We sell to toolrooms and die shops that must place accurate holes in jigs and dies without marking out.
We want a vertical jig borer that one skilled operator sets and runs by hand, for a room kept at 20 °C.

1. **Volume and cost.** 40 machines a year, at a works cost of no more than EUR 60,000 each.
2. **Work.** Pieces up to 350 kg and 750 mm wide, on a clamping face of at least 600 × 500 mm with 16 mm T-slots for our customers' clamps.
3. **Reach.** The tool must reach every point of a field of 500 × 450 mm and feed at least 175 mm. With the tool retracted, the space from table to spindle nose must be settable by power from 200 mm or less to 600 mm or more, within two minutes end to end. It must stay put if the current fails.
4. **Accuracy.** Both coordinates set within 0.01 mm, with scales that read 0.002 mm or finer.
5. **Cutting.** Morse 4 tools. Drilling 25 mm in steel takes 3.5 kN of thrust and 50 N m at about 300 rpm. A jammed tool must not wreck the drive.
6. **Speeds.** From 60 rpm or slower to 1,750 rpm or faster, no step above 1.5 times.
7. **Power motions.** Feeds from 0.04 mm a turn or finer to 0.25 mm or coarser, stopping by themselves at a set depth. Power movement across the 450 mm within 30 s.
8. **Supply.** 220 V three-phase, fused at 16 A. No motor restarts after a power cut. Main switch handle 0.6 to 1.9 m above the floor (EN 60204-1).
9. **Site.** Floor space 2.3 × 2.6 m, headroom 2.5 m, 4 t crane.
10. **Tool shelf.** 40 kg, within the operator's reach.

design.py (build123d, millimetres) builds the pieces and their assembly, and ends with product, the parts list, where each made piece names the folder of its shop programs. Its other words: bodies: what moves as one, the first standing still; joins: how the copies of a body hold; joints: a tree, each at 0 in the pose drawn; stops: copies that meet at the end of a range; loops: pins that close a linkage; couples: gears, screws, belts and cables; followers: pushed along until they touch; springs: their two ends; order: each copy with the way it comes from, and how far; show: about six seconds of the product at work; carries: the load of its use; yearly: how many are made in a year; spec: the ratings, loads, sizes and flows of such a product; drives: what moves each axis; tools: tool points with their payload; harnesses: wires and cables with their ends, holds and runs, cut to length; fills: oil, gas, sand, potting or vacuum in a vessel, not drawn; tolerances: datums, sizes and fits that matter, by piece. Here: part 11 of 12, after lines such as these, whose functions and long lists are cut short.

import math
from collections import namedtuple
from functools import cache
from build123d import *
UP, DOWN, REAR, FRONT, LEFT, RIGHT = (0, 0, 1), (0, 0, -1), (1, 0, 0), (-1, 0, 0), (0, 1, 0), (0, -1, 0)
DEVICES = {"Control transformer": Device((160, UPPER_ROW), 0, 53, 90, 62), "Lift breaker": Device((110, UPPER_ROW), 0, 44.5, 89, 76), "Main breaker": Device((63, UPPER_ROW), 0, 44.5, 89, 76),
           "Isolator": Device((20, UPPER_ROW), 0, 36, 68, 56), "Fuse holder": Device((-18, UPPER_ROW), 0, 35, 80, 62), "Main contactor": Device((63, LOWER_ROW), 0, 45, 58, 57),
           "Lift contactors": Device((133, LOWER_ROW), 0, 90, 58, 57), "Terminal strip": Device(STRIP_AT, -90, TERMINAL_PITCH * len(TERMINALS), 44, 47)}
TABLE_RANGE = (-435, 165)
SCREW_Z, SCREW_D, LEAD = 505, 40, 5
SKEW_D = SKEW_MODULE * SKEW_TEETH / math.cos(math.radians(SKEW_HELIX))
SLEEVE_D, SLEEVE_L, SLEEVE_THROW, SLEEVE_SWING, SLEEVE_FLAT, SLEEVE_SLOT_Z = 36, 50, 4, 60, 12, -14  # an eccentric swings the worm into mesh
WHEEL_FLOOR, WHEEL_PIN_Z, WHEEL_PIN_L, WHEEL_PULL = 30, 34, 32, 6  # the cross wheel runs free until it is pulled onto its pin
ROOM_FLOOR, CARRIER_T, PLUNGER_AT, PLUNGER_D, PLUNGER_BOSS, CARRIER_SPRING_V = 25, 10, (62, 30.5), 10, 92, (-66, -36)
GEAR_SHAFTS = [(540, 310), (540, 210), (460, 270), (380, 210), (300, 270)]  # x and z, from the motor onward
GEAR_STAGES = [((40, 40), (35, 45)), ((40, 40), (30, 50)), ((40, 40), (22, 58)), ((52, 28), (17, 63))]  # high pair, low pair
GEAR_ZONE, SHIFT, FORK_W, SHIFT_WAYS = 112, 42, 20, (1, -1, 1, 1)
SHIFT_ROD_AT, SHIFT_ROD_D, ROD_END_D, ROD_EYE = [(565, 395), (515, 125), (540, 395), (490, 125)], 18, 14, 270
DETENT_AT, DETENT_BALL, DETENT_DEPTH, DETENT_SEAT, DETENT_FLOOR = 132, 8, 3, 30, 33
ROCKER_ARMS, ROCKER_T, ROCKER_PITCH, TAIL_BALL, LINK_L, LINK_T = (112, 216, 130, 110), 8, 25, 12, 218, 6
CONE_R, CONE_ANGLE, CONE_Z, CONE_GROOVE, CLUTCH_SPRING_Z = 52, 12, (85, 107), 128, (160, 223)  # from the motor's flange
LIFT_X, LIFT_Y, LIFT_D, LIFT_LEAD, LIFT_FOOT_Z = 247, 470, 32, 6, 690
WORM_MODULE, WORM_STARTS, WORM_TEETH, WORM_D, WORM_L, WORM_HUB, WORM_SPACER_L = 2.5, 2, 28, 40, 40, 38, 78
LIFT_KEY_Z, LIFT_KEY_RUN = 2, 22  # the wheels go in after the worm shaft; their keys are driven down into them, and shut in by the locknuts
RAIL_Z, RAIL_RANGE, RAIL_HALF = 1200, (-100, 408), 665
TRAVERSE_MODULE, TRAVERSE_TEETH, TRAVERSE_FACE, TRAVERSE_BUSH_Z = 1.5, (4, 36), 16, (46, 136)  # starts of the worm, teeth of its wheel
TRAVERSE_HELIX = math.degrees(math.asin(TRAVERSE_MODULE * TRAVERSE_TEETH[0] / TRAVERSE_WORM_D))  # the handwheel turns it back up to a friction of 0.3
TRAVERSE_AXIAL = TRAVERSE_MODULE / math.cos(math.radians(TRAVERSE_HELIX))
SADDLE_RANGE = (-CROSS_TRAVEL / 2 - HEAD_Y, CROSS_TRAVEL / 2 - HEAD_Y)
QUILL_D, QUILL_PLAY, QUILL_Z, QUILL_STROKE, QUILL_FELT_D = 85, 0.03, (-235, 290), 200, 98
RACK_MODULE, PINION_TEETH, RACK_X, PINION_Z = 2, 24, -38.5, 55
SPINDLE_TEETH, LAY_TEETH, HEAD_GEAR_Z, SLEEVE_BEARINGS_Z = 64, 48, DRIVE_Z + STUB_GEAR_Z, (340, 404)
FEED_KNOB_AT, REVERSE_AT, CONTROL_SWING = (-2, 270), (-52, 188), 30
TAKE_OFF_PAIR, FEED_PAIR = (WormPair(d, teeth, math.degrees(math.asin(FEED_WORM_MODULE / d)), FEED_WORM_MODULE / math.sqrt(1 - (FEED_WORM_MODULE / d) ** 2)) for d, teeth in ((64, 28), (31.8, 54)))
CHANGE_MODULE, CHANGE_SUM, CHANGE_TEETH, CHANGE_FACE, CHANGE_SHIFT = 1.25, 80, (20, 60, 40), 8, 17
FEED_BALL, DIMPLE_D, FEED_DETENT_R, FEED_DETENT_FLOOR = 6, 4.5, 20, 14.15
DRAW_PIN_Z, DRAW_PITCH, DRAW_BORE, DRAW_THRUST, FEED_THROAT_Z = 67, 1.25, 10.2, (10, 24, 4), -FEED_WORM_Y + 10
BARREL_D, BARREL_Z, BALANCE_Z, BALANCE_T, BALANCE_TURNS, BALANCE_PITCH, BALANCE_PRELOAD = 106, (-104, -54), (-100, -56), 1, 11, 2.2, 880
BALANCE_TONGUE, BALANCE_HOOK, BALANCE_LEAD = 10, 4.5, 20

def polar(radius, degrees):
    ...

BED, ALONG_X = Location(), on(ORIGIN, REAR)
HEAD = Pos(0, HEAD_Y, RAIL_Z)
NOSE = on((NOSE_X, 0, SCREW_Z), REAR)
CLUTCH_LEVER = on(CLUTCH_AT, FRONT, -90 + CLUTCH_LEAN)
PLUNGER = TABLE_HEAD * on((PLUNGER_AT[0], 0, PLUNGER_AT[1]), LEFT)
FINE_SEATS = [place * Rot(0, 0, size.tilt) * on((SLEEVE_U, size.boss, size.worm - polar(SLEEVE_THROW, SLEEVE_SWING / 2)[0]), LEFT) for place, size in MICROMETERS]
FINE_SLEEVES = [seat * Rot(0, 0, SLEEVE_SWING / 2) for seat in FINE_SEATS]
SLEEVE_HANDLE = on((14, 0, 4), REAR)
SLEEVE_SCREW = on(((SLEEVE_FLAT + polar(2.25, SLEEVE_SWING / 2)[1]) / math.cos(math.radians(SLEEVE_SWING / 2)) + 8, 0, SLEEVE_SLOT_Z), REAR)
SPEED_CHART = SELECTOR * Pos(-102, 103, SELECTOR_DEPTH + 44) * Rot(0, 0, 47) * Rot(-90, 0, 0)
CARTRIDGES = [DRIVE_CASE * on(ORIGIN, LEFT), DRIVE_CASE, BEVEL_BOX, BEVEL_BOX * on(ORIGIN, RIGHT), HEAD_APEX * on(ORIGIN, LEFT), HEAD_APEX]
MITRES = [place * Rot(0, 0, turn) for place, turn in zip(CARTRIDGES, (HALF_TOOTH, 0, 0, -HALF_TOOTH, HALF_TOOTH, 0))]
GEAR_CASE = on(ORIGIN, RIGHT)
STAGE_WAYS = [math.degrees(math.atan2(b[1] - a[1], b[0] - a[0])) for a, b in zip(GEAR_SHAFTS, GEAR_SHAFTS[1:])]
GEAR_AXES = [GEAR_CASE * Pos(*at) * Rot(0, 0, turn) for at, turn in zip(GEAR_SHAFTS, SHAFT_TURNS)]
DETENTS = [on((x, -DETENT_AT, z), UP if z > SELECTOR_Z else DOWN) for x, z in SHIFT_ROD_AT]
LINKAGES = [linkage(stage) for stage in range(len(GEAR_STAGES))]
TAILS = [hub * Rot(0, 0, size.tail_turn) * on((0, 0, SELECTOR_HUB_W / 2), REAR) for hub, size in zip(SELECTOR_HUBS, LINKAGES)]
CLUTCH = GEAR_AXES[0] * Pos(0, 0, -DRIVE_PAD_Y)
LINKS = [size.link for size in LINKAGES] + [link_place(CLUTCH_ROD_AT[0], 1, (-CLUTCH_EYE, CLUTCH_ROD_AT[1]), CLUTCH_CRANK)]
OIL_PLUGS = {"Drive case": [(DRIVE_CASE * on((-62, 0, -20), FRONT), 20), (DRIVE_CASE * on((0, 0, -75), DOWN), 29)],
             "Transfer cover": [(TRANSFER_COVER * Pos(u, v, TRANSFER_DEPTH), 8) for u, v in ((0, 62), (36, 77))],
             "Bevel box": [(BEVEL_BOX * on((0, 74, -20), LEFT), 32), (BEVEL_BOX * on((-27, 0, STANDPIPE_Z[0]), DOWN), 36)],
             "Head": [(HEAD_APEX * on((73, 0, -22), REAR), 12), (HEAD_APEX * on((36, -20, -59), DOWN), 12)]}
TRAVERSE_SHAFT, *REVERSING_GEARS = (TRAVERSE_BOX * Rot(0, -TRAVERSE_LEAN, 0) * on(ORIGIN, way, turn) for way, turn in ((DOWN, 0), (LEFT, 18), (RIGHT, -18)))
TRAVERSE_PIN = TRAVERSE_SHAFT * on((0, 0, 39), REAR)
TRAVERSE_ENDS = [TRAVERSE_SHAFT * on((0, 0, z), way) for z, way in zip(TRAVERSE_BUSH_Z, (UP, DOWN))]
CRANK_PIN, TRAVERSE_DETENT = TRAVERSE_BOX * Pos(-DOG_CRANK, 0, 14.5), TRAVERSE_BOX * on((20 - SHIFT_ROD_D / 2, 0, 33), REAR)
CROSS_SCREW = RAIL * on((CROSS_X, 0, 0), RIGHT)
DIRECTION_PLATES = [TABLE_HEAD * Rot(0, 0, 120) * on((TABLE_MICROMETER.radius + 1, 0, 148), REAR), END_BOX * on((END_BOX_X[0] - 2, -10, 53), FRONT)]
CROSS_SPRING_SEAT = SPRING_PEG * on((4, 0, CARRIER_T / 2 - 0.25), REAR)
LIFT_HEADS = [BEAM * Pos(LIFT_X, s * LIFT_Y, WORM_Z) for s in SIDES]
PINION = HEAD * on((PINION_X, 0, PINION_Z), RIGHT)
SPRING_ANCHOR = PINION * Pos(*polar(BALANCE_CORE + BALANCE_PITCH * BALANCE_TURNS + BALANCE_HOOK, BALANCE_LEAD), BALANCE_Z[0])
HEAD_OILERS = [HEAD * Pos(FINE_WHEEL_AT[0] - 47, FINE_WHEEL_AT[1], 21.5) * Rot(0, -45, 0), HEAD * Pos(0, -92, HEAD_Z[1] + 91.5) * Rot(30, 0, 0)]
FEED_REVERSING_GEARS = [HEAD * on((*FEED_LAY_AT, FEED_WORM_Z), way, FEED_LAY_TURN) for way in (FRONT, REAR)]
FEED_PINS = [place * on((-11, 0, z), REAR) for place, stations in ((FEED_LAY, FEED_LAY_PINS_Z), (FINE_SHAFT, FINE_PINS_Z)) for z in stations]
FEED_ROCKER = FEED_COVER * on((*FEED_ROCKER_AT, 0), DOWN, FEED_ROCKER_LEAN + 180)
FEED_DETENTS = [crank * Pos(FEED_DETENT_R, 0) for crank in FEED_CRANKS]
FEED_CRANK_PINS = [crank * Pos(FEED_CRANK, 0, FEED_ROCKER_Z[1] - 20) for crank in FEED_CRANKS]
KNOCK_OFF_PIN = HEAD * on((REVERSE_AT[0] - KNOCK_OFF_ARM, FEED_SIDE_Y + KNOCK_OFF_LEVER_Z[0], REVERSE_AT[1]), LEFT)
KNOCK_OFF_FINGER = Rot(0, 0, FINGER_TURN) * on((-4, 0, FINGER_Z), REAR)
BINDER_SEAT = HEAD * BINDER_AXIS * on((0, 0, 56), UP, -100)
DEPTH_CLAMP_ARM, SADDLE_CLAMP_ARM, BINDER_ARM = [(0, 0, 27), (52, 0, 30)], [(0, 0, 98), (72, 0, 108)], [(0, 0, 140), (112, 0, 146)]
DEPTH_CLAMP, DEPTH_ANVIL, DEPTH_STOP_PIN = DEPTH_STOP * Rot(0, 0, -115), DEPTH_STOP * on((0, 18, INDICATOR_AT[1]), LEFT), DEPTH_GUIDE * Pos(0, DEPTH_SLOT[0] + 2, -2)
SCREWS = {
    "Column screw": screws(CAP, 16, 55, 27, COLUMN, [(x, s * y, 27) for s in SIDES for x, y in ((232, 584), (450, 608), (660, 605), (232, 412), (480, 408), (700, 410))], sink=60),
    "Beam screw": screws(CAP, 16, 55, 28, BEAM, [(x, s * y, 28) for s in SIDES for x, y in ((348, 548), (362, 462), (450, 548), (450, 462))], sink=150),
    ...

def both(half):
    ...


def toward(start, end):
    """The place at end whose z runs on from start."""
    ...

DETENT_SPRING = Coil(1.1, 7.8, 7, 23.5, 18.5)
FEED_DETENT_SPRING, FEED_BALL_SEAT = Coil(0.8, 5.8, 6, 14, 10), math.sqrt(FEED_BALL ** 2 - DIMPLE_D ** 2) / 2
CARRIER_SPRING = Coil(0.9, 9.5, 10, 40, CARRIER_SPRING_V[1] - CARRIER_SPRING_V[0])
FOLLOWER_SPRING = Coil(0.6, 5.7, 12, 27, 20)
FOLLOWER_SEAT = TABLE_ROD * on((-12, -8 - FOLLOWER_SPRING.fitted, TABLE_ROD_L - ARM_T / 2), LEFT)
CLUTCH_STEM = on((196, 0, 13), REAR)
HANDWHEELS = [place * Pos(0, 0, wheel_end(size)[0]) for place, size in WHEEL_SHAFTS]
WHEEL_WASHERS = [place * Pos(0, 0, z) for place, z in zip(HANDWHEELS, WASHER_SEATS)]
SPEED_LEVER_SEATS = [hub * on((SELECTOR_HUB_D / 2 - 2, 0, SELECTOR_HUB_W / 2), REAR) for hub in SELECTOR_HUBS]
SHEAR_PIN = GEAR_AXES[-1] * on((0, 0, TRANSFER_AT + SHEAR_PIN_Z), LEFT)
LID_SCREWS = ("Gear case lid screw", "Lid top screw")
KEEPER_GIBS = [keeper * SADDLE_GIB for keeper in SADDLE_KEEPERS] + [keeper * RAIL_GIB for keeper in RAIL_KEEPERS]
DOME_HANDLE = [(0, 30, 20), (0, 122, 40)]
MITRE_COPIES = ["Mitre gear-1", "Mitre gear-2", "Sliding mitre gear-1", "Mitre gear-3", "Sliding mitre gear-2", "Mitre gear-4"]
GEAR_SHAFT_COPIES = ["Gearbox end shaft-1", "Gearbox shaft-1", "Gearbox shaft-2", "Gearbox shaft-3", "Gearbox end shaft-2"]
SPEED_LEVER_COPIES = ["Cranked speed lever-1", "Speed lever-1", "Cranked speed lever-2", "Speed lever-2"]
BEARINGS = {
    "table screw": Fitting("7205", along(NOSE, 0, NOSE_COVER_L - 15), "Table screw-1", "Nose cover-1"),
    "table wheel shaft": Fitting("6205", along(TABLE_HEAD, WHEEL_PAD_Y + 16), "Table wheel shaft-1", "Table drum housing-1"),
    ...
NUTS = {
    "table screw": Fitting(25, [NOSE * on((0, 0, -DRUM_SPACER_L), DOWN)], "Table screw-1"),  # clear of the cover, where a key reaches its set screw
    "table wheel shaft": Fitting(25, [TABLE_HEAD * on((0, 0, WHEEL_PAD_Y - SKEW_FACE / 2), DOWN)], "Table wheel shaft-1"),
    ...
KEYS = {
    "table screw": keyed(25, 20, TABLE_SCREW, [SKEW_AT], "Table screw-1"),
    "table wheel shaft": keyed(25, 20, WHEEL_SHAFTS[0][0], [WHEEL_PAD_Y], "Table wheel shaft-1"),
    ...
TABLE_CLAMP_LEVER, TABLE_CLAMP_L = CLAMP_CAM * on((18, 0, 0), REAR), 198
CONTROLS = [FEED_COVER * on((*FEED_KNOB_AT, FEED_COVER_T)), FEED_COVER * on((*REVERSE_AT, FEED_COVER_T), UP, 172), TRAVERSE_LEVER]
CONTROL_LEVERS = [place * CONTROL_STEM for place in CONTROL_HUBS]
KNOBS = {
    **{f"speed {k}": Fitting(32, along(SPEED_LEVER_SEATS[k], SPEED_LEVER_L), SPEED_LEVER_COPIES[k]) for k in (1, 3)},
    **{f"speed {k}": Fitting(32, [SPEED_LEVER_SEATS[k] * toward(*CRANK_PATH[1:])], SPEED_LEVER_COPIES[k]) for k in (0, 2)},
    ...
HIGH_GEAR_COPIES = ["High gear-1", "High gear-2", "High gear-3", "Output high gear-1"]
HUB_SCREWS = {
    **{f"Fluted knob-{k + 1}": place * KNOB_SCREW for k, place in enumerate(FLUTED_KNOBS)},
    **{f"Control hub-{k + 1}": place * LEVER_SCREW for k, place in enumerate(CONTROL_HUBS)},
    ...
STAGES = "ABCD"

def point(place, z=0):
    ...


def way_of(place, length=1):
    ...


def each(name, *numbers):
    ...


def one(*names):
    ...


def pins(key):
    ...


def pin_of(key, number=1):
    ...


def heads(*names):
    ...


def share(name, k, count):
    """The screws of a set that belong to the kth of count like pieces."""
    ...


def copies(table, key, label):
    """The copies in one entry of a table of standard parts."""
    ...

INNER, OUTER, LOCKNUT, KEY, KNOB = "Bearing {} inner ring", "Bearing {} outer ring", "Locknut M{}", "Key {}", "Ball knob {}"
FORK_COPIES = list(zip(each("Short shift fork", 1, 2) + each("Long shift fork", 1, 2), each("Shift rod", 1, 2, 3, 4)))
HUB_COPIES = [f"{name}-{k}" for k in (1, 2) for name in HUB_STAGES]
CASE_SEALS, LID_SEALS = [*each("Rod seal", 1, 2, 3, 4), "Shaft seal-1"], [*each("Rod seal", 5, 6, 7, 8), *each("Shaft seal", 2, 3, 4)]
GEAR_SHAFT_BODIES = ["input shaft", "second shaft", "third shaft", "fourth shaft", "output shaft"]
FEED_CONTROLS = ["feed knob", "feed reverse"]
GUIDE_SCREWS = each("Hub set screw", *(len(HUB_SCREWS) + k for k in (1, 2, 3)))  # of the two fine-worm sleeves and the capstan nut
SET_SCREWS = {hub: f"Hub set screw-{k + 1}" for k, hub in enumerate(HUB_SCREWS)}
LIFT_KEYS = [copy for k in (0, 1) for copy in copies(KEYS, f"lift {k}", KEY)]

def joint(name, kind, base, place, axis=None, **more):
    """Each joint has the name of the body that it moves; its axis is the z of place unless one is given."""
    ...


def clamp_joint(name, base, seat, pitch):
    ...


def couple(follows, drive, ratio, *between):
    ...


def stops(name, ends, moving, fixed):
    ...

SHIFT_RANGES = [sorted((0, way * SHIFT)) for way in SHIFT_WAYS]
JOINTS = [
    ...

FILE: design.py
    joint("depth anvil", "screw", "depth stop", DEPTH_ANVIL, pitch=1, range=[0, 720]),
    clamp_joint("quill binder", "saddle", BINDER_SEAT, 2.5),
]
STOPS = [
    *stops("table", TABLE_RANGE, each("Prism wiper", 1, 2), each("Table stop", 1, 2)),
    *stops("table clamp", [0], one("Table clamp lever"), pins("lever rest")),
    *stops("rail", RAIL_RANGE, one("Rail keeper") * 2, pins("rail stop")[:2]),
    *stops("saddle", SADDLE_RANGE, one("Saddle") * 2, pins("saddle stop")[::-1]),
    *stops("quill", (-QUILL_STROKE, 0), one("Quill") * 2, one("Quill key") * 2),
    *stops("depth stop", (0, QUILL_STROKE), [pin_of("depth stop"), "Depth anvil-1"], one("Depth guide", "Dial indicator")),
    *(stop for k, name in enumerate(FEED_CONTROLS) for stop in stops(name, both(CONTROL_SWING), [f"Control spindle-{k + 1}"] * 2, pins("lever stop")[2 * k:2 * k + 2])),
    *(stop for k, stage in enumerate(STAGES) for stop in stops(f"shifter {stage}", SHIFT_RANGES[k], [f"Shift rod-{k + 1}"] * 2, one("Gear case lid", "Gear case"))),
    *(stop for k, side in ((1, "table"), (2, "cross")) for stop in stops(f"{side} fine sleeve", (-SLEEVE_SWING, 0), [f"Fine worm sleeve-{k}"] * 2, [GUIDE_SCREWS[k - 1]] * 2)),
]

LOOPS = [
    {"between": ["clutch draw link", "clutch rod"], "at": point(LINKS[4] * Pos(LINK_L, 0, 3)), "axis": REAR},
    *({"between": [f"link {stage}", f"shifter {stage}"], "at": point(place * Pos(LINK_L, 0, 3)), "axis": REAR} for stage, place in zip(STAGES, LINKS)),
    *({"between": [f"rocker {stage}", f"speed lever {stage}"], "type": "slot", "at": point(tail, size.tail), "axis": REAR, "along": [0, *polar(1, size.slot)]}
      for stage, tail, size in zip(STAGES, TAILS, LINKAGES)),
    {"between": ["feed rocker", "feed reverse"], "type": "slot", "at": point(FEED_CRANK_PINS[1], 16), "axis": LEFT, "along": way_of(FEED_ROCKER * ALONG_X)},
    {"between": ["feed shifter", "feed knob"], "type": "slot", "at": point(FEED_CRANK_PINS[0], 16), "axis": LEFT, "along": REAR},
    {"between": ["knock-off rod", "feed reverse"], "type": "slot", "at": point(KNOCK_OFF_PIN, 15), "axis": LEFT, "along": REAR},
]
FOLLOWERS = [
    {"joint": "clamp rod", "between": one("Clamp rod", "Table clamp cam"), "toward": -1},
    {"joint": "clutch link", "between": one("Clutch link", "Clamp pin"), "toward": 1},
    {"joint": "table corrector", "between": one("Corrector follower", "Table correction strip"), "toward": -1},
    {"joint": "corrector plunger", "between": one("Corrector plunger", "Corrector arm"), "toward": 1},
    {"joint": "table vernier", "between": one("Vernier carrier", "Corrector plunger"), "toward": 1},
    {"joint": "corrector rod", "between": one("Cross follower", "Cross correction strip"), "toward": -1},
    {"joint": "cross vernier", "between": ["Vernier lever-1", "Corrector arm-2"], "toward": -1},
    {"joint": "traverse detent", "between": ["Detent ball-5", "Traverse spindle-1"], "toward": -1},
    {"joint": "traverse dog", "between": ["Traverse dog-1", pin_of("crank")], "pushed": True},
    {"joint": "feed dog", "between": ["Traverse dog-2", "Dog finger-1"], "pushed": True},
    *({"joint": f"{name} detent", "between": [f"Feed detent ball-{k + 1}", "Feed cover-1"], "toward": -1} for k, name in enumerate(FEED_CONTROLS)),
    *({"joint": f"{end} limit", "between": [f"Limit switch plunger-{k}", "Cross rail-1"], "toward": 1} for k, end in ((1, "lower"), (2, "upper"))),
    *({"joint": f"detent {stage}", "between": [f"Detent ball-{k + 1}", f"Shift rod-{k + 1}"], "toward": -1} for k, stage in enumerate(STAGES)),
]
SPRINGS = [
    {"copy": "Clutch spring-1", "from": ["clutch cone", point(CLUTCH, CLUTCH_SPRING_Z[0])], "to": ["input shaft", point(CLUTCH, CLUTCH_SPRING_Z[1])]},
    {"copy": "Carrier spring-1", "from": ["frame", point(PLUNGER, CARRIER_SPRING_V[0])], "to": ["table vernier", point(PLUNGER, CARRIER_SPRING_V[1])]},
    {"copy": "Carrier spring-2", "from": ["cross vernier", point(CROSS_SPRING_SEAT)], "to": ["rail", point(CROSS_SPRING_SEAT, CARRIER_SPRING.fitted)]},
    {"copy": "Detent spring-5", "from": ["traverse detent", point(TRAVERSE_DETENT, DETENT_FLOOR - DETENT_SPRING.fitted)], "to": ["rail", point(TRAVERSE_DETENT, DETENT_FLOOR)]},
    {"copy": "Follower spring-1", "from": ["frame", point(FOLLOWER_SEAT)], "to": ["table corrector", point(FOLLOWER_SEAT, FOLLOWER_SPRING.fitted)]},
    {"copy": "Handwheel spring-1", "from": ["cross handwheel", point(HANDWHEELS[1], WHEEL_FLOOR)], "to": ["cross screw", point(WHEEL_WASHERS[1])]},
    *({"copy": f"Detent spring-{k + 1}", "from": [f"detent {stage}", point(DETENTS[k], DETENT_FLOOR - DETENT_SPRING.fitted)], "to": ["frame", point(DETENTS[k], DETENT_FLOOR)]}
      for k, stage in enumerate(STAGES)),
    *({"copy": f"Feed detent spring-{k + 1}", "from": [f"{name} detent", point(FEED_DETENTS[k], FEED_DETENT_FLOOR - FEED_DETENT_SPRING.fitted)], "to": [name, point(FEED_DETENTS[k], FEED_DETENT_FLOOR)]}
      for k, name in enumerate(FEED_CONTROLS)),
    {"copy": "Balance spring-1", "from": ["capstan", point(PINION * Pos(-BALANCE_TONGUE, 0), sum(BALANCE_Z) / 2)],
     "to": ["saddle", point(SPRING_ANCHOR * Pos(*polar(BALANCE_HOOK, BALANCE_LEAD)), (BALANCE_Z[1] - BALANCE_Z[0]) / 2)]},
]
COUPLES = [
    couple("table screw", "table", -360 / LEAD, "Table screw-1", "Table nut-1"),
    couple("table handwheel", "table screw", 1, "Skew gear-2", "Skew gear-1"),
    couple("cross screw", "saddle", -360 / LEAD, "Cross screw-1", "Saddle nut-1"),
    couple("traverse shaft", "cross screw", -TRAVERSE_TEETH[1] / TRAVERSE_TEETH[0], "Traverse shaft-1", "Traverse wheel-1"),
    *(couple(f"{side} reversing gear", "traverse shaft", -1, f"Reversing gear-{k}", "Traverse mitre-1") for k, side in ((1, "inner"), (2, "outer"))),
    couple("left lift screw", "rail", -360 / LIFT_LEAD, "Lift screw-1", "Lift nut-1"),
    couple("right lift screw", "rail", -360 / LIFT_LEAD, "Lift screw-2", "Lift nut-2"),
    couple("worm shaft", "left lift screw", WORM_TEETH / WORM_STARTS, "Lift worm-1", "Lift worm wheel-1"),
    {"follows": "lift motor", "drive": "worm shaft", "between": one("Motor pulley", "Worm shaft pulley"), "belt": "Lift belt-1"},
    couple("capstan", "quill", math.degrees(2 / (RACK_MODULE * PINION_TEETH)), "Pinion shaft-1", "Quill-1"),
    couple("feed wheel", "capstan", 1, "Feed worm wheel-1", "Feed cone-1") | {"friction": True},
    couple("feed worm", "feed wheel", FEED_PAIR.teeth, "Feed worm-1", "Feed worm wheel-1"),
    couple("fine feed", "feed worm", 1, "Fine feed pinion-1", "Fine feed gear-1"),
    couple("feed cone", "capstan nut", -DRAW_PITCH / 360, "Draw rod-1", "Capstan nut-1"),
    couple("spindle gear", "spindle", 1, "Spindle gear-1", "Spindle-1"),
    couple("take-off", "spindle gear", 1 / TAKE_OFF_PAIR.teeth, "Take-off wheel-1", "Take-off worm-1"),
    couple("feed shaft", "take-off", -1, *each("Take-off gear", 2, 1)),
    couple("feed cluster", "feed shaft", 1, "Feed cluster gear-1", copies(KEYS, "feed shaft", KEY)[0]),
    couple("feed layshaft", "feed cluster", CHANGE_TEETH[1] / (CHANGE_TEETH[1] - CHANGE_SUM), "Feed gear block-1", "Feed cluster gear-1"),
    *(couple(f"{side} reversing gear", "feed layshaft", -1, f"Reversing gear-{k}", "Feed mitre-1") for k, side in ((3, "front"), (4, "rear"))),
    couple("layshaft", "spindle gear", SPINDLE_TEETH / LAY_TEETH, "Layshaft gear-1", "Spindle gear-1"),
    couple("head mitre", "layshaft", -1, MITRE_COPIES[4], MITRE_COPIES[5]),
    couple("cross shaft", "head mitre", 1, "Cross shaft-1", "Feather key-4"),
    couple("upright mitre", "cross shaft", 1, MITRE_COPIES[2], MITRE_COPIES[3]),
    couple("upright shaft", "upright mitre", 1, "Upright shaft-1", "Feather key-2"),
    couple("steady", "upright shaft", 1, "Feather key-5", "Upright shaft-1"),
    couple("stub shaft", "upright shaft", -1, MITRE_COPIES[0], MITRE_COPIES[1]),
    couple("output shaft", "stub shaft", -1, *one("Output transfer gear", "Transfer gear")),
    *(pair for k in (3, 2, 1, 0) for pair in (
        couple(f"cluster {STAGES[k]}", GEAR_SHAFT_BODIES[k + 1], -GEAR_STAGES[k][0][1] / GEAR_STAGES[k][0][0], f"Cluster gear {STAGES[k]}-1", HIGH_GEAR_COPIES[k]),
        couple(GEAR_SHAFT_BODIES[k], f"cluster {STAGES[k]}", 1, GEAR_SHAFT_COPIES[k], f"Cluster gear {STAGES[k]}-1"))),
    couple("clutch cone", "input shaft", 1, "Clutch cone-1", *copies(KEYS, "clutch", KEY)),
    couple("main motor", "clutch cone", 1, "Clutch cup-1", "Clutch lining-1") | {"friction": True},
]


# ---------------------------------------------------------------- order of assembly
# Each of these gives a list of steps, except bearing, which names the two rings of a bearing.

def put(what, way=None, travel=None, **more):
    return [{"put": [what] if isinstance(what, str) else what, **({"from": way, "travel": travel} if way else {}), **more}]


def led(what, *moves):
    """Put along several moves (way, travel), from its place outward."""
    return put(what, path=[[travel * v for v in way] for way, travel in moves])


def group(name, *steps):
    return [{"group": name, "steps": sum(steps, [])}]


def screwed(name, k=0, count=1, then=None):
    s, by_way = SCREWS[name], {}
    for copy in share(name, k, count):
        by_way.setdefault(tuple(way_of(s.places[heads(name).index(copy)])), []).append(copy)
    travel = s.length + s.sink + 2
    return sum((led(these, (way, travel), then) if then else put(these, way, travel) for way, these in by_way.items()), [])


def bearing(key, k=0):
    return [copies(BEARINGS, key, label)[k] for label in (INNER, OUTER)]


def key_in(key, k=0, *then):
    copy, way = copies(KEYS, key, KEY)[k], way_of(KEYS[key].places[k] * ALONG_X)
    return led(copy, (way, 6), *then) if then else put(copy, way, 15)


def locknut(key, way, travel, k=0):
    return put(copies(NUTS, key, LOCKNUT)[k], way, travel)


def knob_on(key):
    return put(copies(KNOBS, key, KNOB), way_of(KNOBS[key].places[0]), 20)


def locked(hub):
    return put(SET_SCREWS[hub], way_of(HUB_SCREWS[hub]), 50)


def plugged(name):
    first = 2 * list(OIL_PLUGS).index(name) + 1
    return sum((put(f"Oil plug-{first + k}", way_of(place), 15) for k, (place, _) in enumerate(OIL_PLUGS[name])), [])


def lever_in(name, seat, arm):
    return put(f"{name} lever-1", way_of(seat * toward(*arm)), 30)


def cartridge_steps(k):
    """A mitre gear in its two bearings, built aside and put into its housing."""
    back, nose = way_of(CARTRIDGES[k]), way_of(CARTRIDGES[k], -1)
    if k in (0, 5):
        core = group(f"stub {k}", put(KEYS[f"stub {k}"].shaft), key_in(f"mitre {k}"), key_in(f"stub {k}")) + put(f"@stub {k}", back, 90)
    else:
        core = led(f"Feather key-{k}", (way_of(MITRES[k] * ALONG_X, -1), 8), (back, 60)) + put("Oil sleeve-1", nose, 30) * (k == 4)
    return group(f"cartridge {k}", put(f"Cartridge-{k + 1}"), put(bearing(f"mitre {k}"), nose, 30), put(MITRE_COPIES[k], nose, 70), put(f"Cartridge spacer-{k + 1}", back, 60),
                 put(bearing(f"mitre {k}", 1), back, 40), locknut(f"mitre {k}", back, 20), core) + put(f"@cartridge {k}", back, 240 if k == 4 else 130)


def cartridge_cap_steps(k, cap):
    return cartridge_steps(k) + put(cap, way_of(CARTRIDGES[k]), 40) + screwed("Cartridge cap screw", k - 1, 4)


def fork_steps(k, rod_at, shaft_at):
    fork, rod = FORK_COPIES[k]
    away = Vector(rod_at[0] - shaft_at[0], 0, rod_at[1] - shaft_at[1]).normalized()
    return group(f"fork {k}", put(rod), put(fork, LEFT, 500), put(pin_of("fork", k + 1), REAR, 60)) + put(f"@fork {k}", tuple(away), 90)


def link_steps(k):
    way, out = way_of(LINKS[k]), (DOWN, 480)
    return (led(f"Shift link-{k + 1}", (way, 7 if k == 4 else 3), (LEFT, (7.5, 0.5, 7.5, 0.5, 26)[k]), out)
            + led(f"Shift link pivot-{2 * k + 1}", (way, 16), (LEFT, 70), out) + led(f"Shift link pivot-{2 * k + 2}", (way, 16), (RIGHT, 70), out))


def gear_shaft_steps(k, way=LEFT):
    steps = put(GEAR_SHAFT_COPIES[k])
    if k > 0:
        first, second = (f"Low gear {STAGES[k - 1]}-1", HIGH_GEAR_COPIES[k - 1])[::SHIFT_WAYS[k - 1]]
        steps += put(first, LEFT, 550) + put(second, LEFT, 550) + put([SET_SCREWS[first], SET_SCREWS[second]], way_of(GEAR_AXES[k] * ALONG_X), 80)
    if k < 4:
        steps += put(f"Cluster gear {STAGES[k]}-1", RIGHT, 480) + fork_steps(k, SHIFT_ROD_AT[k], GEAR_SHAFTS[k])
    return group(f"gear shaft {k}", steps) + put(f"@gear shaft {k}", way, 500)


def fine_worm_steps(k, side):
    out, back, knob = way_of(FINE_SEATS[k]), way_of(FINE_SEATS[k], -1), f"Fluted knob-{k + 1}"
    return (group(f"fine worm {k}", put(f"Fine worm sleeve-{k + 1}"), put(f"Sleeve handle-{k + 1}", way_of(FINE_SLEEVES[k] * SLEEVE_HANDLE), 30), put(f"{side} fine worm-1", back, 90),
                  put(knob, out, 30), locked(knob))
            + put(f"@fine worm {k}", out, 170) + put(GUIDE_SCREWS[k], way_of(FINE_SEATS[k] * SLEEVE_SCREW), 40))


def drum_steps(k, travel):
    return group(f"drum {k}", put(f"Drum hub-{k + 1}"), put(f"Drum friction ring-{k + 1}", LEFT, 30), put(f"Micrometer drum-{k + 1}", LEFT, 30)) + put(f"@drum {k}", RIGHT, travel)


def handwheel_steps(k, *wheel):
    return (group(f"drum cover {k}", put(f"Drum cover-{k + 1}"), put(bearing(f"drum {k}"), RIGHT, 30)) + put(f"@drum cover {k}", RIGHT, 90) + screwed("Drum cover screw", k, 2)
            + sum(wheel, []) + put(f"Handwheel washer-{k + 1}", RIGHT, 40) + put(f"Handwheel nut-{k + 1}", RIGHT, 50)
            + put(f"Direction plate-{k + 1}", way_of(DIRECTION_PLATES[k]), 20) + screwed("Direction plate screw", k, 2))


def control_steps(k, spindle, handle):
    steps = put([spindle, *pins("lever stop")[2 * k:2 * k + 2]], way_of(CONTROLS[k], -1), 40) + put(handle, way_of(CONTROLS[k]), 30) + locked(handle)
    return steps + put(f"Control lever-{k}", way_of(CONTROL_LEVERS[k - 1]), 20) * (k > 0)


def bushed_gear(k):
    return group(f"reversing gear {k}", put(f"Reversing gear-{k}"), put(f"Reversing gear bush-{k}", way_of((REVERSING_GEARS + FEED_REVERSING_GEARS)[k - 1]), 30))


def keeper_steps(name, k, gib):
    """A keeper with its gib, and the screws and nuts that set it."""
    numbers, out = range(4 * gib + 1, 4 * gib + 5), way_of(KEEPER_GIBS[gib])
    return group(f"{name.lower()} keeper {k}", put(f"{name} keeper-{k + 1}"), put(f"Keeper gib-{gib + 1}", way_of(KEEPER_GIBS[gib], -1), 20),
                 put(each("Gib screw", *numbers), out, 30), put(each("Gib nut", *numbers), out, 20))


def feed_pin_in(k):
    return led(f"Feed pin-{k}", (way_of(FEED_PINS[k - 1]), 24), (RIGHT, 80))


GEARBOX_STEPS = [
    put(each("Cable cleat", *range(1, 8)), DOWN, 500), screwed("Cleat screw", then=(DOWN, 450)),
    group("gearbox", put("Gear case-1"), *(put(bearing(f"case {k}"), LEFT, 500) for k in range(5)), gear_shaft_steps(4), gear_shaft_steps(3),
          group("stage B", gear_shaft_steps(2, None), gear_shaft_steps(1, way_of(GEAR_CASE * Rot(0, 0, STAGE_WAYS[1]) * ALONG_X, -1))), put("@stage B", LEFT, 500), gear_shaft_steps(0),
          group("gear case lid", put("Gear case lid-1"), *(put(bearing(f"lid {k}"), RIGHT, 30) for k in range(5))), put("Lid gasket-1", LEFT, 100), put("@gear case lid", LEFT, 100),
          put(pins("lid"), LEFT, 50), *map(screwed, LID_SCREWS),
          put(CASE_SEALS, RIGHT, 90), put(LID_SEALS, LEFT, 70), key_in("gearbox 0"), key_in("gearbox 4"),
          *(put(f"Detent {name}-{k + 1}", way_of(place), 50) for k, place in enumerate(DETENTS) for name in ("ball", "spring", "housing"))),
    put(pins("gear case"), DOWN, 450), put("@gearbox", DOWN, 450), screwed("Gear case screw"), put(each("Levelling screw", 1, 2, 3), DOWN, 120), put("Drain pipe-1", LEFT, 500), put("Drain plug-1", LEFT, 30), put("Drain plug-2", REAR, 30),
    group("filler", put("Filler plug-1"), put("Dipstick-1", DOWN, 30)), put("@filler", UP, 450),
    group("clutch", put("Input shaft-1"), key_in("coupling 0"), put("Shaft coupling-1", RIGHT, 40), put("Selector washer-2", LEFT, 180), put("Clutch spring-1", LEFT, 180), key_in("clutch"),
          group("cone", put("Clutch cone-1"), put("Clutch lining-1", LEFT, 40), group("release", put("Clutch fork-1"), put(bearing("release"), RIGHT, 30)), put("@release", RIGHT, 50), locknut("release", RIGHT, 30)),
          put("@cone", LEFT, 120), put(bearing("pilot"), LEFT, 30), group("clutch rod", put("Clutch rod-1"), put("Adjusting nut-2", LEFT, 60)), put("@clutch rod", RIGHT, 60), led("Adjusting nut-1", (LEFT, 13), (UP, 40))),
    put("@clutch", LEFT, 1000), group("output shaft", put("Output shaft-1"), key_in("coupling 4"), put("Shaft coupling-2", RIGHT, 40)), put("@output shaft", LEFT, 450),
    group("main motor", put(one("Main motor", "Main motor shaft")), key_in("main motor"), put("Clutch cup-1", RIGHT, 70), locked("Clutch cup-1")), put("@main motor", LEFT, 150), screwed("Main motor screw"),
    group("drive case", put("Drive case-1"), put("Output spigot-1", RIGHT, 30), put("Large seal-3", RIGHT, 20), plugged("Drive case")),
    put("@drive case", LEFT, 200), put(each("Copper washer", 1, 2, 3, 4), LEFT, 30), screwed("Drive case screw"), put(bearing("output"), LEFT, 80), cartridge_steps(0), screwed("Cartridge screw", 0, 2),
    put("Output transfer gear-1", LEFT, 60), put("Shear pin-1", way_of(SHEAR_PIN), 140), put("Transfer gear-1", LEFT, 40), put(each("Circlip", 1, 2), LEFT, 20),
    put("Transfer gasket-1", LEFT, 70), put("Transfer cover-1", LEFT, 70), screwed("Transfer cover screw"), plugged("Transfer cover"),
    cartridge_cap_steps(1, "Upright shaft cap-1")]
LINKAGE_STEPS = [
    *(group(f"rocker {stage}", put(f"Rocker {stage}-1"), put(f"Rocker bush-{k + 1}", REAR, 30)) + led(f"@rocker {stage}", ((0, *polar(-1, LINKAGES[k].slot)), 110), (LEFT, 30), (DOWN, 480)) for k, stage in enumerate(STAGES)),
    led(["Clutch crank-1", *each("Set collar", 1, 2)], (DOWN, 100), (LEFT, 100), (DOWN, 260)),
    put("Clutch shaft-1", FRONT, 600), put(pin_of("clutch shaft"), RIGHT, 50), led(pin_of("clutch shaft", 2), (LEFT, 45), (DOWN, 330)), put([SET_SCREWS[f"Set collar-{k}"] for k in (1, 2)], DOWN, 330),
    *(link_steps(k) for k in (0, 2, 4, 1, 3))]
TABLE_STEPS = [
    group("table micrometer", put("Table drum housing-1"), put(bearing("table wheel shaft"), LEFT, 30), put("Table wheel shaft-1", RIGHT, 500), put("Skew gear spacer-1", LEFT, 50),
          key_in("table wheel shaft"), put("Skew gear-2", LEFT, 40), locknut("table wheel shaft", LEFT, 20)),
    put("@table micrometer", RIGHT, 330), screwed("Table housing screw", then=(RIGHT, 200)), put("Carrier spring-1", UP, 200),
    group("vernier", put("Vernier carrier-1"), put("Carrier bush-1", RIGHT, 40), put(each("Vernier pillar", 1, 2), RIGHT, 20), put("Vernier-1", RIGHT, 20), screwed("Vernier screw", 0, 2)),
    put("@vernier", RIGHT, 260), put("Corrector plunger-1", UP, 130),
    group("table corrector", put("Table corrector rod-1"), put("Corrector eye-1", FRONT, 40), put("Corrector eye-2", REAR, 40), put("Corrector arm-1", FRONT, 20), put("Corrector follower-1", REAR, 20),
          put(pins("corrector")[:2], UP, 30)),
    put("Follower spring-1", UP, 40), led("@table corrector", (RIGHT, 8.5), (UP, 40)), key_in("drum 0", 0, (RIGHT, 200)), put("Fine worm wheel-1", RIGHT, 200),
    put("Long spacer-1", RIGHT, 170), key_in("drum 0", 1, (RIGHT, 120)), drum_steps(0, 120),
    put("Table rule-1", UP, 40), screwed("Table rule screw"), handwheel_steps(0, key_in("drum 0", 2), put("Table handwheel-1", RIGHT, 80)), fine_worm_steps(0, "Table"),
    led("Tail bush-1", (REAR, 50), (UP, 100)), put("Screw cover-1", UP, 100), screwed("Screw cover screw"),
    group("table", put("Table-1"), put("Table nut-1", DOWN, 30), screwed("Table nut screw"), put(each("Oiler", 1, 2, 3, 4), UP, 50), put("Oiler-5", REAR, 150),
          put(each("Strip spacer", 1, 2), DOWN, 20), put("Table clamp strip-1", DOWN, 20), screwed("Clamp strip screw"),
          *(put([f"Flat {name}-{k}", f"Prism {name}-{k}"], way, 20) for name in ("felt", "wiper") for k, way in ((1, FRONT), (2, REAR))),
          screwed("Wiper screw"), put("Table correction strip-1", RIGHT, 30), screwed("Table strip screw"), put("Rule index-1", FRONT, 20), screwed("Index screw", 0, 2)),
    put("@table", UP, 150), put(each("Table stop", 1, 2), UP, 40), screwed("Table stop screw"),
    group("table screw", put("Table screw-1"), key_in("table screw"), put("Skew gear-1", FRONT, 220), put("Screw spacer-1", FRONT, 200),
          group("nose cover", put("Nose cover-1"), put(bearing("table screw"), FRONT, 40), put("Long spacer-2", REAR, 80), put(bearing("table screw", 1), REAR, 30)), put("@nose cover", FRONT, 125),
          put("Cross drum spacer-2", FRONT, 30), locknut("table screw", FRONT, 30)),
    put("@table screw", FRONT, 1700, lead=math.pi * SKEW_D, at=point(NOSE)), screwed("Nose cover screw"), put("Nose cap-1", FRONT, 30)]
CONTROL_STEPS = [
    group("table clamp", put("Clamp bracket-1"), group("clamp cam", put("Table clamp cam-1"), put("Table clamp lever-1", way_of(TABLE_CLAMP_LEVER), 60)), put("@clamp cam", RIGHT, 100),
          put(["Clamp pin-1", pin_of("lever rest")], REAR, 100), *(put(copy, UP, 60) for copy in ("Clamp rod-1", "Gib nut-17", "Clamp tappet-1")),
          put("Clamp jaw-1", UP, 130),
          put(pins("jaw"), RIGHT, 50), put("Adjusting lug-1", RIGHT, 80), screwed("Adjusting lug screw"), screwed("Reader adjusting screw")),
    put("@table clamp", RIGHT, 100), screwed("Clamp bracket screw", then=(RIGHT, 100)), led("Clutch link-1", (REAR, 10), (RIGHT, 300)),
    knob_on("table clamp"), put(one("Linear scale", "Scale reader"), RIGHT, 40),
    screwed("Linear scale screw"), screwed("Reader screw"),
    group("trip dog", put("Trip dog-1"), put(pin_of("trip"), FRONT, 50)), put("@trip dog", RIGHT, 40), screwed("Trip dog screw"), put("Trip arm-1", RIGHT, 40), screwed("Trip arm screw"),
    put("Clutch lever-1", RIGHT, 150), led("Shift link pivot-11", (FRONT, 20), (DOWN, 45), (RIGHT, 250)), put("Clutch lever stem-1", way_of(CLUTCH_LEVER * CLUTCH_STEM), 20), knob_on("clutch"),
    group("panel", put("Switch panel-1"), put("Earth stud-1", LEFT, 30), *(put(copy, RIGHT, 30) for copy in ("Earth nut-1", "Earth lock washer-1", "Earth nut-2")),
          put(each("DIN rail", 1, 2, 3, 4), RIGHT, 30), screwed("DIN rail screw"), put(one(*DEVICES), RIGHT, 30)),
    put(each("Cable gland", 3, 4, 5, 6), RIGHT, 60),
    put(each("Panel spacer", 1, 2, 3, 4), RIGHT, 30), put("@panel", RIGHT, 100), screwed("Panel screw"), put(each("Cable gland", 1, 2), LEFT, 30),
    group("switch cover", put("Switch cover-1"), put("Isolator seal-1", LEFT, 110), put("Switch cover gasket-1", LEFT, 20), put(one("Start button", "Stop button"), RIGHT, 80), put(one("Lift switch", "Lift switch lever"), RIGHT, 100),
          put(each("Device nut", 1, 2, 3), LEFT, 100)),
    put("Lamp switch box-1", RIGHT, 60), screwed("Lamp box screw"),
    group("selector hubs", put("Selector stud-1"), *(put(HUB_COPIES[k], LEFT, 100) + put(f"Selector tail {STAGES[k]}-1", way_of(TAILS[k]), 30) for k in (0, 2, 1, 3)),
          put("Selector washer-1", LEFT, 40)),
    put("@selector hubs", RIGHT, 80), *LINKAGE_STEPS,
    put("Selector drum-1", RIGHT, 100), screwed("Selector screw"), put("Speed chart-1", way_of(SPEED_CHART), 20), screwed("Speed chart screw"),
    *(put(copy, way_of(seat), 200) + knob_on(f"speed {k}") for k, (copy, seat) in enumerate(zip(SPEED_LEVER_COPIES, SPEED_LEVER_SEATS)))]
PORTAL_STEPS = [
    put(one("Left column", "Right column"), UP, 150), screwed("Column screw"), put(pins("column"), UP, 80),
    group("rail", put("Cross rail-1"), put(each("Lift nut", 1, 2), DOWN, 110), screwed("Lift nut screw"), put(each("Lift screw tube", 1, 2), DOWN, 40), *map(locked, each("Lift nut", 1, 2)),
          put("Cross rule-1", FRONT, 20), screwed("Cross rule screw"), screwed("Rail wick screw"),
          put("Corrector bracket-1", DOWN, 60), screwed("Corrector bracket screw"), put(each("Oiler", 6, 7), FRONT, 30), put(each("Oiler", 20, 21), UP, 20), put(each("Wick", 9, 10), REAR, 50)),
    led("@rail", (UP, 440), (FRONT, 320), (UP, 1300)), *(keeper_steps("Rail", k, k + 2) for k in (0, 1)),
    put("@rail keeper 0", LEFT, 100), put("@rail keeper 1", RIGHT, 100), screwed("Rail keeper screw"), put(pins("rail stop"), REAR, 30),
    *(group(f"limit {k}", put([f"Limit switch-{k}", f"Limit switch plunger-{k}"]), put(f"Adjusting nut-{k + 2}", RIGHT, 50)) + put(f"@limit {k}", LEFT, 70) for k in (1, 2)),
    put("Conduit gland-1", RIGHT, 30), put(pins("beam"), UP, 30),
    put(each("Lift screw", 1, 2), UP, 1150), put("Top beam-1", UP, 220), screwed("Beam screw"), put(bearing("worm shaft"), RIGHT, 1200),
    group("worm shaft", put("Worm shaft-1"), *(put(copy, LEFT, 200) for copy in ("Small circlip-4", bearing("worm shaft", 2), "Small circlip-3")),
          *(put(copy, RIGHT, 300) for copy in ("Small circlip-5", bearing("worm shaft", 3), "Small circlip-6")),
          put("Lift worm-1", LEFT, 150), put("Lift worm-2", RIGHT, 250), put(pins("worm"), REAR, 50), put("Worm spacer-1", LEFT, 120), put("Worm spacer-2", RIGHT, 200)),
    put("@worm shaft", RIGHT, 1200), put(bearing("worm shaft", 1), RIGHT, 110),
    *(put(bearing(f"lift {k}"), UP, 130) + put(f"Lift worm wheel-{k + 1}", UP, 110, lead=math.pi * WORM_D * WORM_TEETH / WORM_STARTS, at=point(place))
      + led(LIFT_KEYS[k], (UP, LIFT_KEY_RUN - 1), (REAR, 6), (UP, 75)) + locknut(f"lift {k}", UP, 80) for k, place in enumerate(LIFT_HEADS)),
    put(each("Worm box cap", 1, 2), UP, 50), screwed("Worm box cap screw"), put("Cable gland-7", UP, 30),
    put(one("Lift motor", "Lift motor shaft"), UP, 60), led(share("Lift motor screw", 0, 2), (UP, 16), (REAR, 120)), led(share("Lift motor screw", 1, 2), (UP, 16), (FRONT, 70), (UP, 200)),
    put("Guard plate-1", RIGHT, 100), screwed("Guard plate screw"), key_in("worm shaft"), key_in("lift motor"), put(one("Motor pulley", "Worm shaft pulley"), RIGHT, 90),
    locked("Motor pulley-1"), locked("Worm shaft pulley-1"), put("Lift belt-1", in_place="wound"), put("Belt guard-1", RIGHT, 100), screwed("Belt guard screw"), put("Work lamp-1", FRONT, 300), screwed("Lamp screw", then=(DOWN, 100))]
SADDLE_STEPS = [
    group("saddle", put("Saddle-1"), put("Saddle nut-1", REAR, 50), screwed("Saddle nut screw"), put("Gib-1", REAR, 50), put(each("Gib screw", 17, 18, 19), DOWN, 40),
          put(each("Gib screw", 20, 21, 22), DOWN, 30), put(each("Oiler", 10, 11, *range(15, 20)), UP, 20), put(pins("well"), DOWN, 20), put(each("Wick", *range(1, 9)), REAR, 50),
          put("Rule index-2", RIGHT, 20), screwed("Index screw", 1, 2), screwed("Wick screw"), screwed("Lower wick screw"),
          put(each("Saddle jaw", 1, 2), REAR, 60), screwed("Saddle jaw screw"), put("Cross clamp strip-1", LEFT, 700)),
    put(each("Strip spacer", 3, 4), FRONT, 20), put("@saddle", FRONT, 120), screwed("Cross strip screw"), *(keeper_steps("Saddle", k, k) for k in (0, 1)),
    put("@saddle keeper 0", UP, 80), led("@saddle keeper 1", (DOWN, 70), (FRONT, 150)),
    screwed("Saddle keeper screw", 0, 2), screwed("Saddle keeper screw", 1, 2), put(pins("saddle stop"), UP, 30), put("Cross screw-1", RIGHT, 1120),
    led("Thrust collar-1", (LEFT, 190), (FRONT, 100)), led("Screw bracket-1", (LEFT, 160), (FRONT, 100)), screwed("Screw bracket screw"), led("Thrust collar-2", (LEFT, 80), (FRONT, 100)),
    *(led(copy, (LEFT, 50), (FRONT, 100)) for copy in copies(NUTS, "cross screw", LOCKNUT)), put("Oiler-8", FRONT, 30),
    group("cross corrector", put("Corrector rod-1"), put("Cross follower-1", LEFT, 40), put("Corrector arm-2", RIGHT, 40), put(pin_of("corrector", 3), REAR, 30), put(pin_of("corrector", 4), UP, 30)),
    put("@cross corrector", RIGHT, 700), put("Cross correction strip-1", DOWN, 20), screwed("Saddle strip screw"),
    group("rail clamp", put("Rail clamp screw-1"), put("Rail clamp pad-1", LEFT, 20)), put("@rail clamp", RIGHT, 70), put("Slip collar-1", RIGHT, 320)]

TRAVERSE_STEPS = [
    group("traverse nose", put("Traverse nose-1"), put(bearing("cross shaft"), RIGHT, 30), put("Traverse seal-1", LEFT, 20)), put("@traverse nose", RIGHT, 130),
    bushed_gear(1), put("@reversing gear 1", RIGHT, 110), key_in("dog"),
    put("Traverse dog-1", RIGHT, 80),
    group("traverse box", put("Traverse box-1"),
          group("traverse bush", put("Traverse bush-1"), *(put(f"Needle bearing-{k + 1}", way_of(place, -1), 20) for k, place in enumerate(TRAVERSE_ENDS)), put("Traverse thrust bearing-1", way_of(TRAVERSE_SHAFT, -1), 20)),
          put("@traverse bush", way_of(TRAVERSE_SHAFT), 110), led("Traverse mitre-1", (way_of(TRAVERSE_SHAFT, -1), 29), (RIGHT, 110))),
    led("@traverse box", (RIGHT, 160), (UP, 200)), screwed("Traverse box screw", then=(UP, 200)), screwed("Traverse nose screw"),
    put("Traverse thrust bearing-2", way_of(TRAVERSE_SHAFT), 30), put("Traverse shaft-1", way_of(TRAVERSE_SHAFT), 220),
    put("Traverse wheel-1", RIGHT, 320, lead=math.pi * TRAVERSE_AXIAL * TRAVERSE_TEETH[1] / math.tan(math.radians(TRAVERSE_HELIX)), at=point(CROSS_SCREW)),
    key_in("traverse"), *(put(copy, RIGHT, 300) for copy in ("Slip plate-1", *each("Disc spring", 1, 2))), locknut("slip clutch", RIGHT, 280),
    put(pin_of("mitre"), way_of(TRAVERSE_PIN), 80), put(each("Oiler", 9, 22), way_of(TRAVERSE_PIN), 30), bushed_gear(2), put("@reversing gear 2", RIGHT, 60), put("Small circlip-1", RIGHT, 30), put("Traverse plug-1", RIGHT, 30),
    group("traverse cap", put("Traverse cap-1"), put("Oiler-14", UP, 20), control_steps(2, "Traverse spindle-1", "Control hub-2"), knob_on("traverse"), put(pin_of("crank"), DOWN, 20)),
    put("@traverse cap", UP, 60), screwed("Traverse cap screw"), *(put(f"Detent {name}-5", REAR, 50) for name in ("ball", "spring", "housing")),
    group("end box", put("End box-1"), put("Drum lamp-1", RIGHT, 50), put("Carrier spring-2", RIGHT, 30), put("Cross drum housing-1", RIGHT, 30), screwed("Cross housing screw"),
          group("vernier disc", put("Vernier disc-1"), put(pin_of("spring peg"), LEFT, 20), put("Vernier-2", RIGHT, 20), screwed("Vernier screw", 1, 2)), put("@vernier disc", RIGHT, 130),
          led("Vernier lever-1", (LEFT, 20), (REAR, 10), (LEFT, 120)), screwed("Vernier lever screw", then=(LEFT, 100)), put("Zero rod-1", LEFT, 30), knob_on("zero"), put("Conduit gland-2", DOWN, 30)),
    led("@end box", (RIGHT, 32), (FRONT, 2), (RIGHT, 390)), screwed("End box screw"), key_in("drum 1", 1, (RIGHT, 160)), drum_steps(1, 170), key_in("drum 1", 0, (RIGHT, 130)),
    put("Fine worm wheel-2", RIGHT, 130), put("Cross drum spacer-1", RIGHT, 110),
    handwheel_steps(1, put("Cross handwheel-1", RIGHT, 90), put(pin_of("handwheel"), REAR, 60), put("Handwheel spring-1", RIGHT, 50)), fine_worm_steps(1, "Cross")]
KNOCK_OFF_STEPS = [
    group("knock-off lever", put("Knock-off lever-1"), put(pin_of("crank", 4), LEFT, 20)), led("@knock-off lever", (FRONT, 14), (LEFT, 21), (FRONT, 90)), put("Knock-off shaft-1", RIGHT, 160),
    led("Knock-off block-1", (LEFT, 16), (FRONT, 80)), led("Knock-off dog-1", (LEFT, 10), (FRONT, 60)), put("Knock-off rod-1", DOWN, 420),
    put([pin_of("finger"), pin_of("knock-off", 2)], way_of(KNOCK_OFF_FINGER), 50), locked("Knock-off dog-1")]
QUILL_STEPS = [
    group("quill", put("Spindle-1"), put("Quill nose ring-1", UP, 860), put(bearing("nose"), UP, 840), put(bearing("nose", 1), UP, 820), locknut("nose", UP, 800), put("Quill-1", UP, 850),
          put(bearing("top"), UP, 360), put(bearing("top", 1), UP, 340), locknut("top", UP, 330)),
    put("@quill", DOWN, 820), put("Quill felt-1", DOWN, 100), put("Felt retainer-1", DOWN, 100), put("Quill key-1", REAR, 60), screwed("Quill key screw"), put("Binder plug-1", RIGHT, 170),
    put("Depth arm-1", UP, 310), screwed("Depth arm screw", then=(UP, 40)),
    group("depth bar", put("Depth bar-1"), put(pin_of("knock-off"), RIGHT, 20)), put("@depth bar", FRONT, 40), screwed("Depth bar screw", then=(UP, 40))]
WORM_DRAWN_BACK = dict.fromkeys(["Feed worm-1", "Fine feed gear-1", pin_of("feed worm"), "Reversing gear-3", "Reversing gear bush-3", *copies(KEYS, "feed dog", KEY)], [-45, 0, 0])
FEED_STEPS = [
    led(each("Feed bush", 1, 3), (UP, 20), (RIGHT, 100)), put("Feed bush-4", UP, 70), put("Feed bush-5", DOWN, 30), led("Feed bush-7", (DOWN, 20), (RIGHT, 70)),
    led("Feed worm bush-1", (FRONT, 25), (RIGHT, 100)), put(one("Feed mitre", "Feed gear block"), RIGHT, 130), put("Feed layshaft-1", UP, 180), feed_pin_in(1), feed_pin_in(2),
    led("Feed cluster gear-1", (FRONT, 4), (RIGHT, 130)), group("feed shaft", put("Feed shaft-1"), key_in("feed shaft")), put("@feed shaft", UP, 180), put("Feed bush-2", UP, 100),
    *(put(copy, UP, 80) for copy in each("Fine feed collar", 2, 3)), key_in("feed shaft", 1), put("Feed fork-1", RIGHT, 100), put("Feed guide rod-1", UP, 120),
    group("feed worm", put("Feed worm-1"), put("Fine feed gear-1", FRONT, 60), put(pin_of("feed worm"), UP, 40)), put("@feed worm", FRONT, 230),
    bushed_gear(3), put("@reversing gear 3", path=[[-6, 0, 0], [0, -120, 0]], aside=dict.fromkeys(list(WORM_DRAWN_BACK)[:3], [-110, 0, 0])), key_in("feed dog", 0, (RIGHT, 100)),
    put("Traverse dog-2", path=[[27, 0, 0], [0, -120, 0]], aside=WORM_DRAWN_BACK), bushed_gear(4), put("@reversing gear 4", path=[[0, 0, -6], [0, -120, 0]], aside=WORM_DRAWN_BACK),
    put(bearing("feed worm"), FRONT, 40), put("Small circlip-2", FRONT, 30), put("Feed worm cap-1", FRONT, 40), screwed("Feed worm cap screw"),
    put("Pinion shaft-1", RIGHT, 290), put("Pinion bush-1", RIGHT, 270), key_in("capstan", 0, (RIGHT, 230)), put("Feed cone-1", RIGHT, 230), put("Draw rod-1", RIGHT, 230),
    led("Draw pin-1", (UP, 115), (RIGHT, 120)), put("Feed worm wheel-1", RIGHT, 200, lead=math.pi * FEED_PAIR.d * FEED_PAIR.teeth, at=point(PINION)), put("Circlip-4", RIGHT, 160),
    led("Feed bush-6", (UP, 20), (RIGHT, 70)), put(one("Fine feed pinion", "Fine feed collar"), RIGHT, 80), put("Fine feed shaft-1", DOWN, 370), feed_pin_in(3), feed_pin_in(4), put("Fine feed handwheel-1", DOWN, 180), locked("Fine feed handwheel-1"),
    put(pin_of("spring anchor"), LEFT, 70), put("Balance spring-1", LEFT, 60), put("Spring cap-1", LEFT, 60), screwed("Spring cap screw"), put("Oiler-12", way_of(HEAD_OILERS[0]), 30)]
HEAD_COVER_STEPS = [
    group("head cover", put("Head cover-1"), put("Feed bush-8", DOWN, 90), put("Feed bush-9", REAR, 110), put(bearing("sleeve", 1), UP, 200),
          led("Take-off wheel-1", (RIGHT, 18), (DOWN, 100)), put("Take-off gear-1", DOWN, 100), led("Take-off gear-2", (RIGHT, 6), (DOWN, 100)),
          group("take-off shaft", put("Take-off shaft-1"), key_in("take-off"), key_in("take-off", 1)), put("@take-off shaft", REAR, 110), put("Feed bush-10", REAR, 40),
          group("sleeve", put("Spindle gear-1"), put(bearing("sleeve"), UP, 110), key_in("take-off worm"), put("Take-off worm-1", UP, 90)),
          put("@sleeve", DOWN, 120, lead=math.pi * TAKE_OFF_PAIR.axial, at=point(HEAD)), locknut("sleeve", UP, 190), put("Oiler-13", way_of(HEAD_OILERS[1]), 30)),
    put("@head cover", UP, 300), put([*pins("head cover"), "Oil plug-12"], UP, 30), screwed("Head cover screw"), put("Dome-1", UP, 30), put("Dome handle-1", way_of(toward(*DOME_HANDLE)), 40),
    put(one("Oil pump", "Oil pump shaft"), UP, 40), screwed("Oil pump screw"),
    put("Banjo union-1", DOWN, 20), put(one("Suction pipe", "Worm oil pipe"), REAR, 50)]
DEPTH_STEPS = [
    group("depth guide", put("Depth guide-1"), put("Depth slide-1", UP, 330), put("Depth stop nut-1", DOWN, 60)), put("@depth guide", FRONT, 40), screwed("Depth guide screw"), screwed("Depth slide screw"),
    led("Dial indicator-1", (UP, 40), (FRONT, 50)), locked("Depth slide-1"), put("Depth stop-1", FRONT, 30), put(pin_of("depth stop"), FRONT, 60), put("Depth anvil-1", UP, 30),
    put("Depth clamp screw-1", FRONT, 70), lever_in("Depth clamp", DEPTH_CLAMP, DEPTH_CLAMP_ARM)]
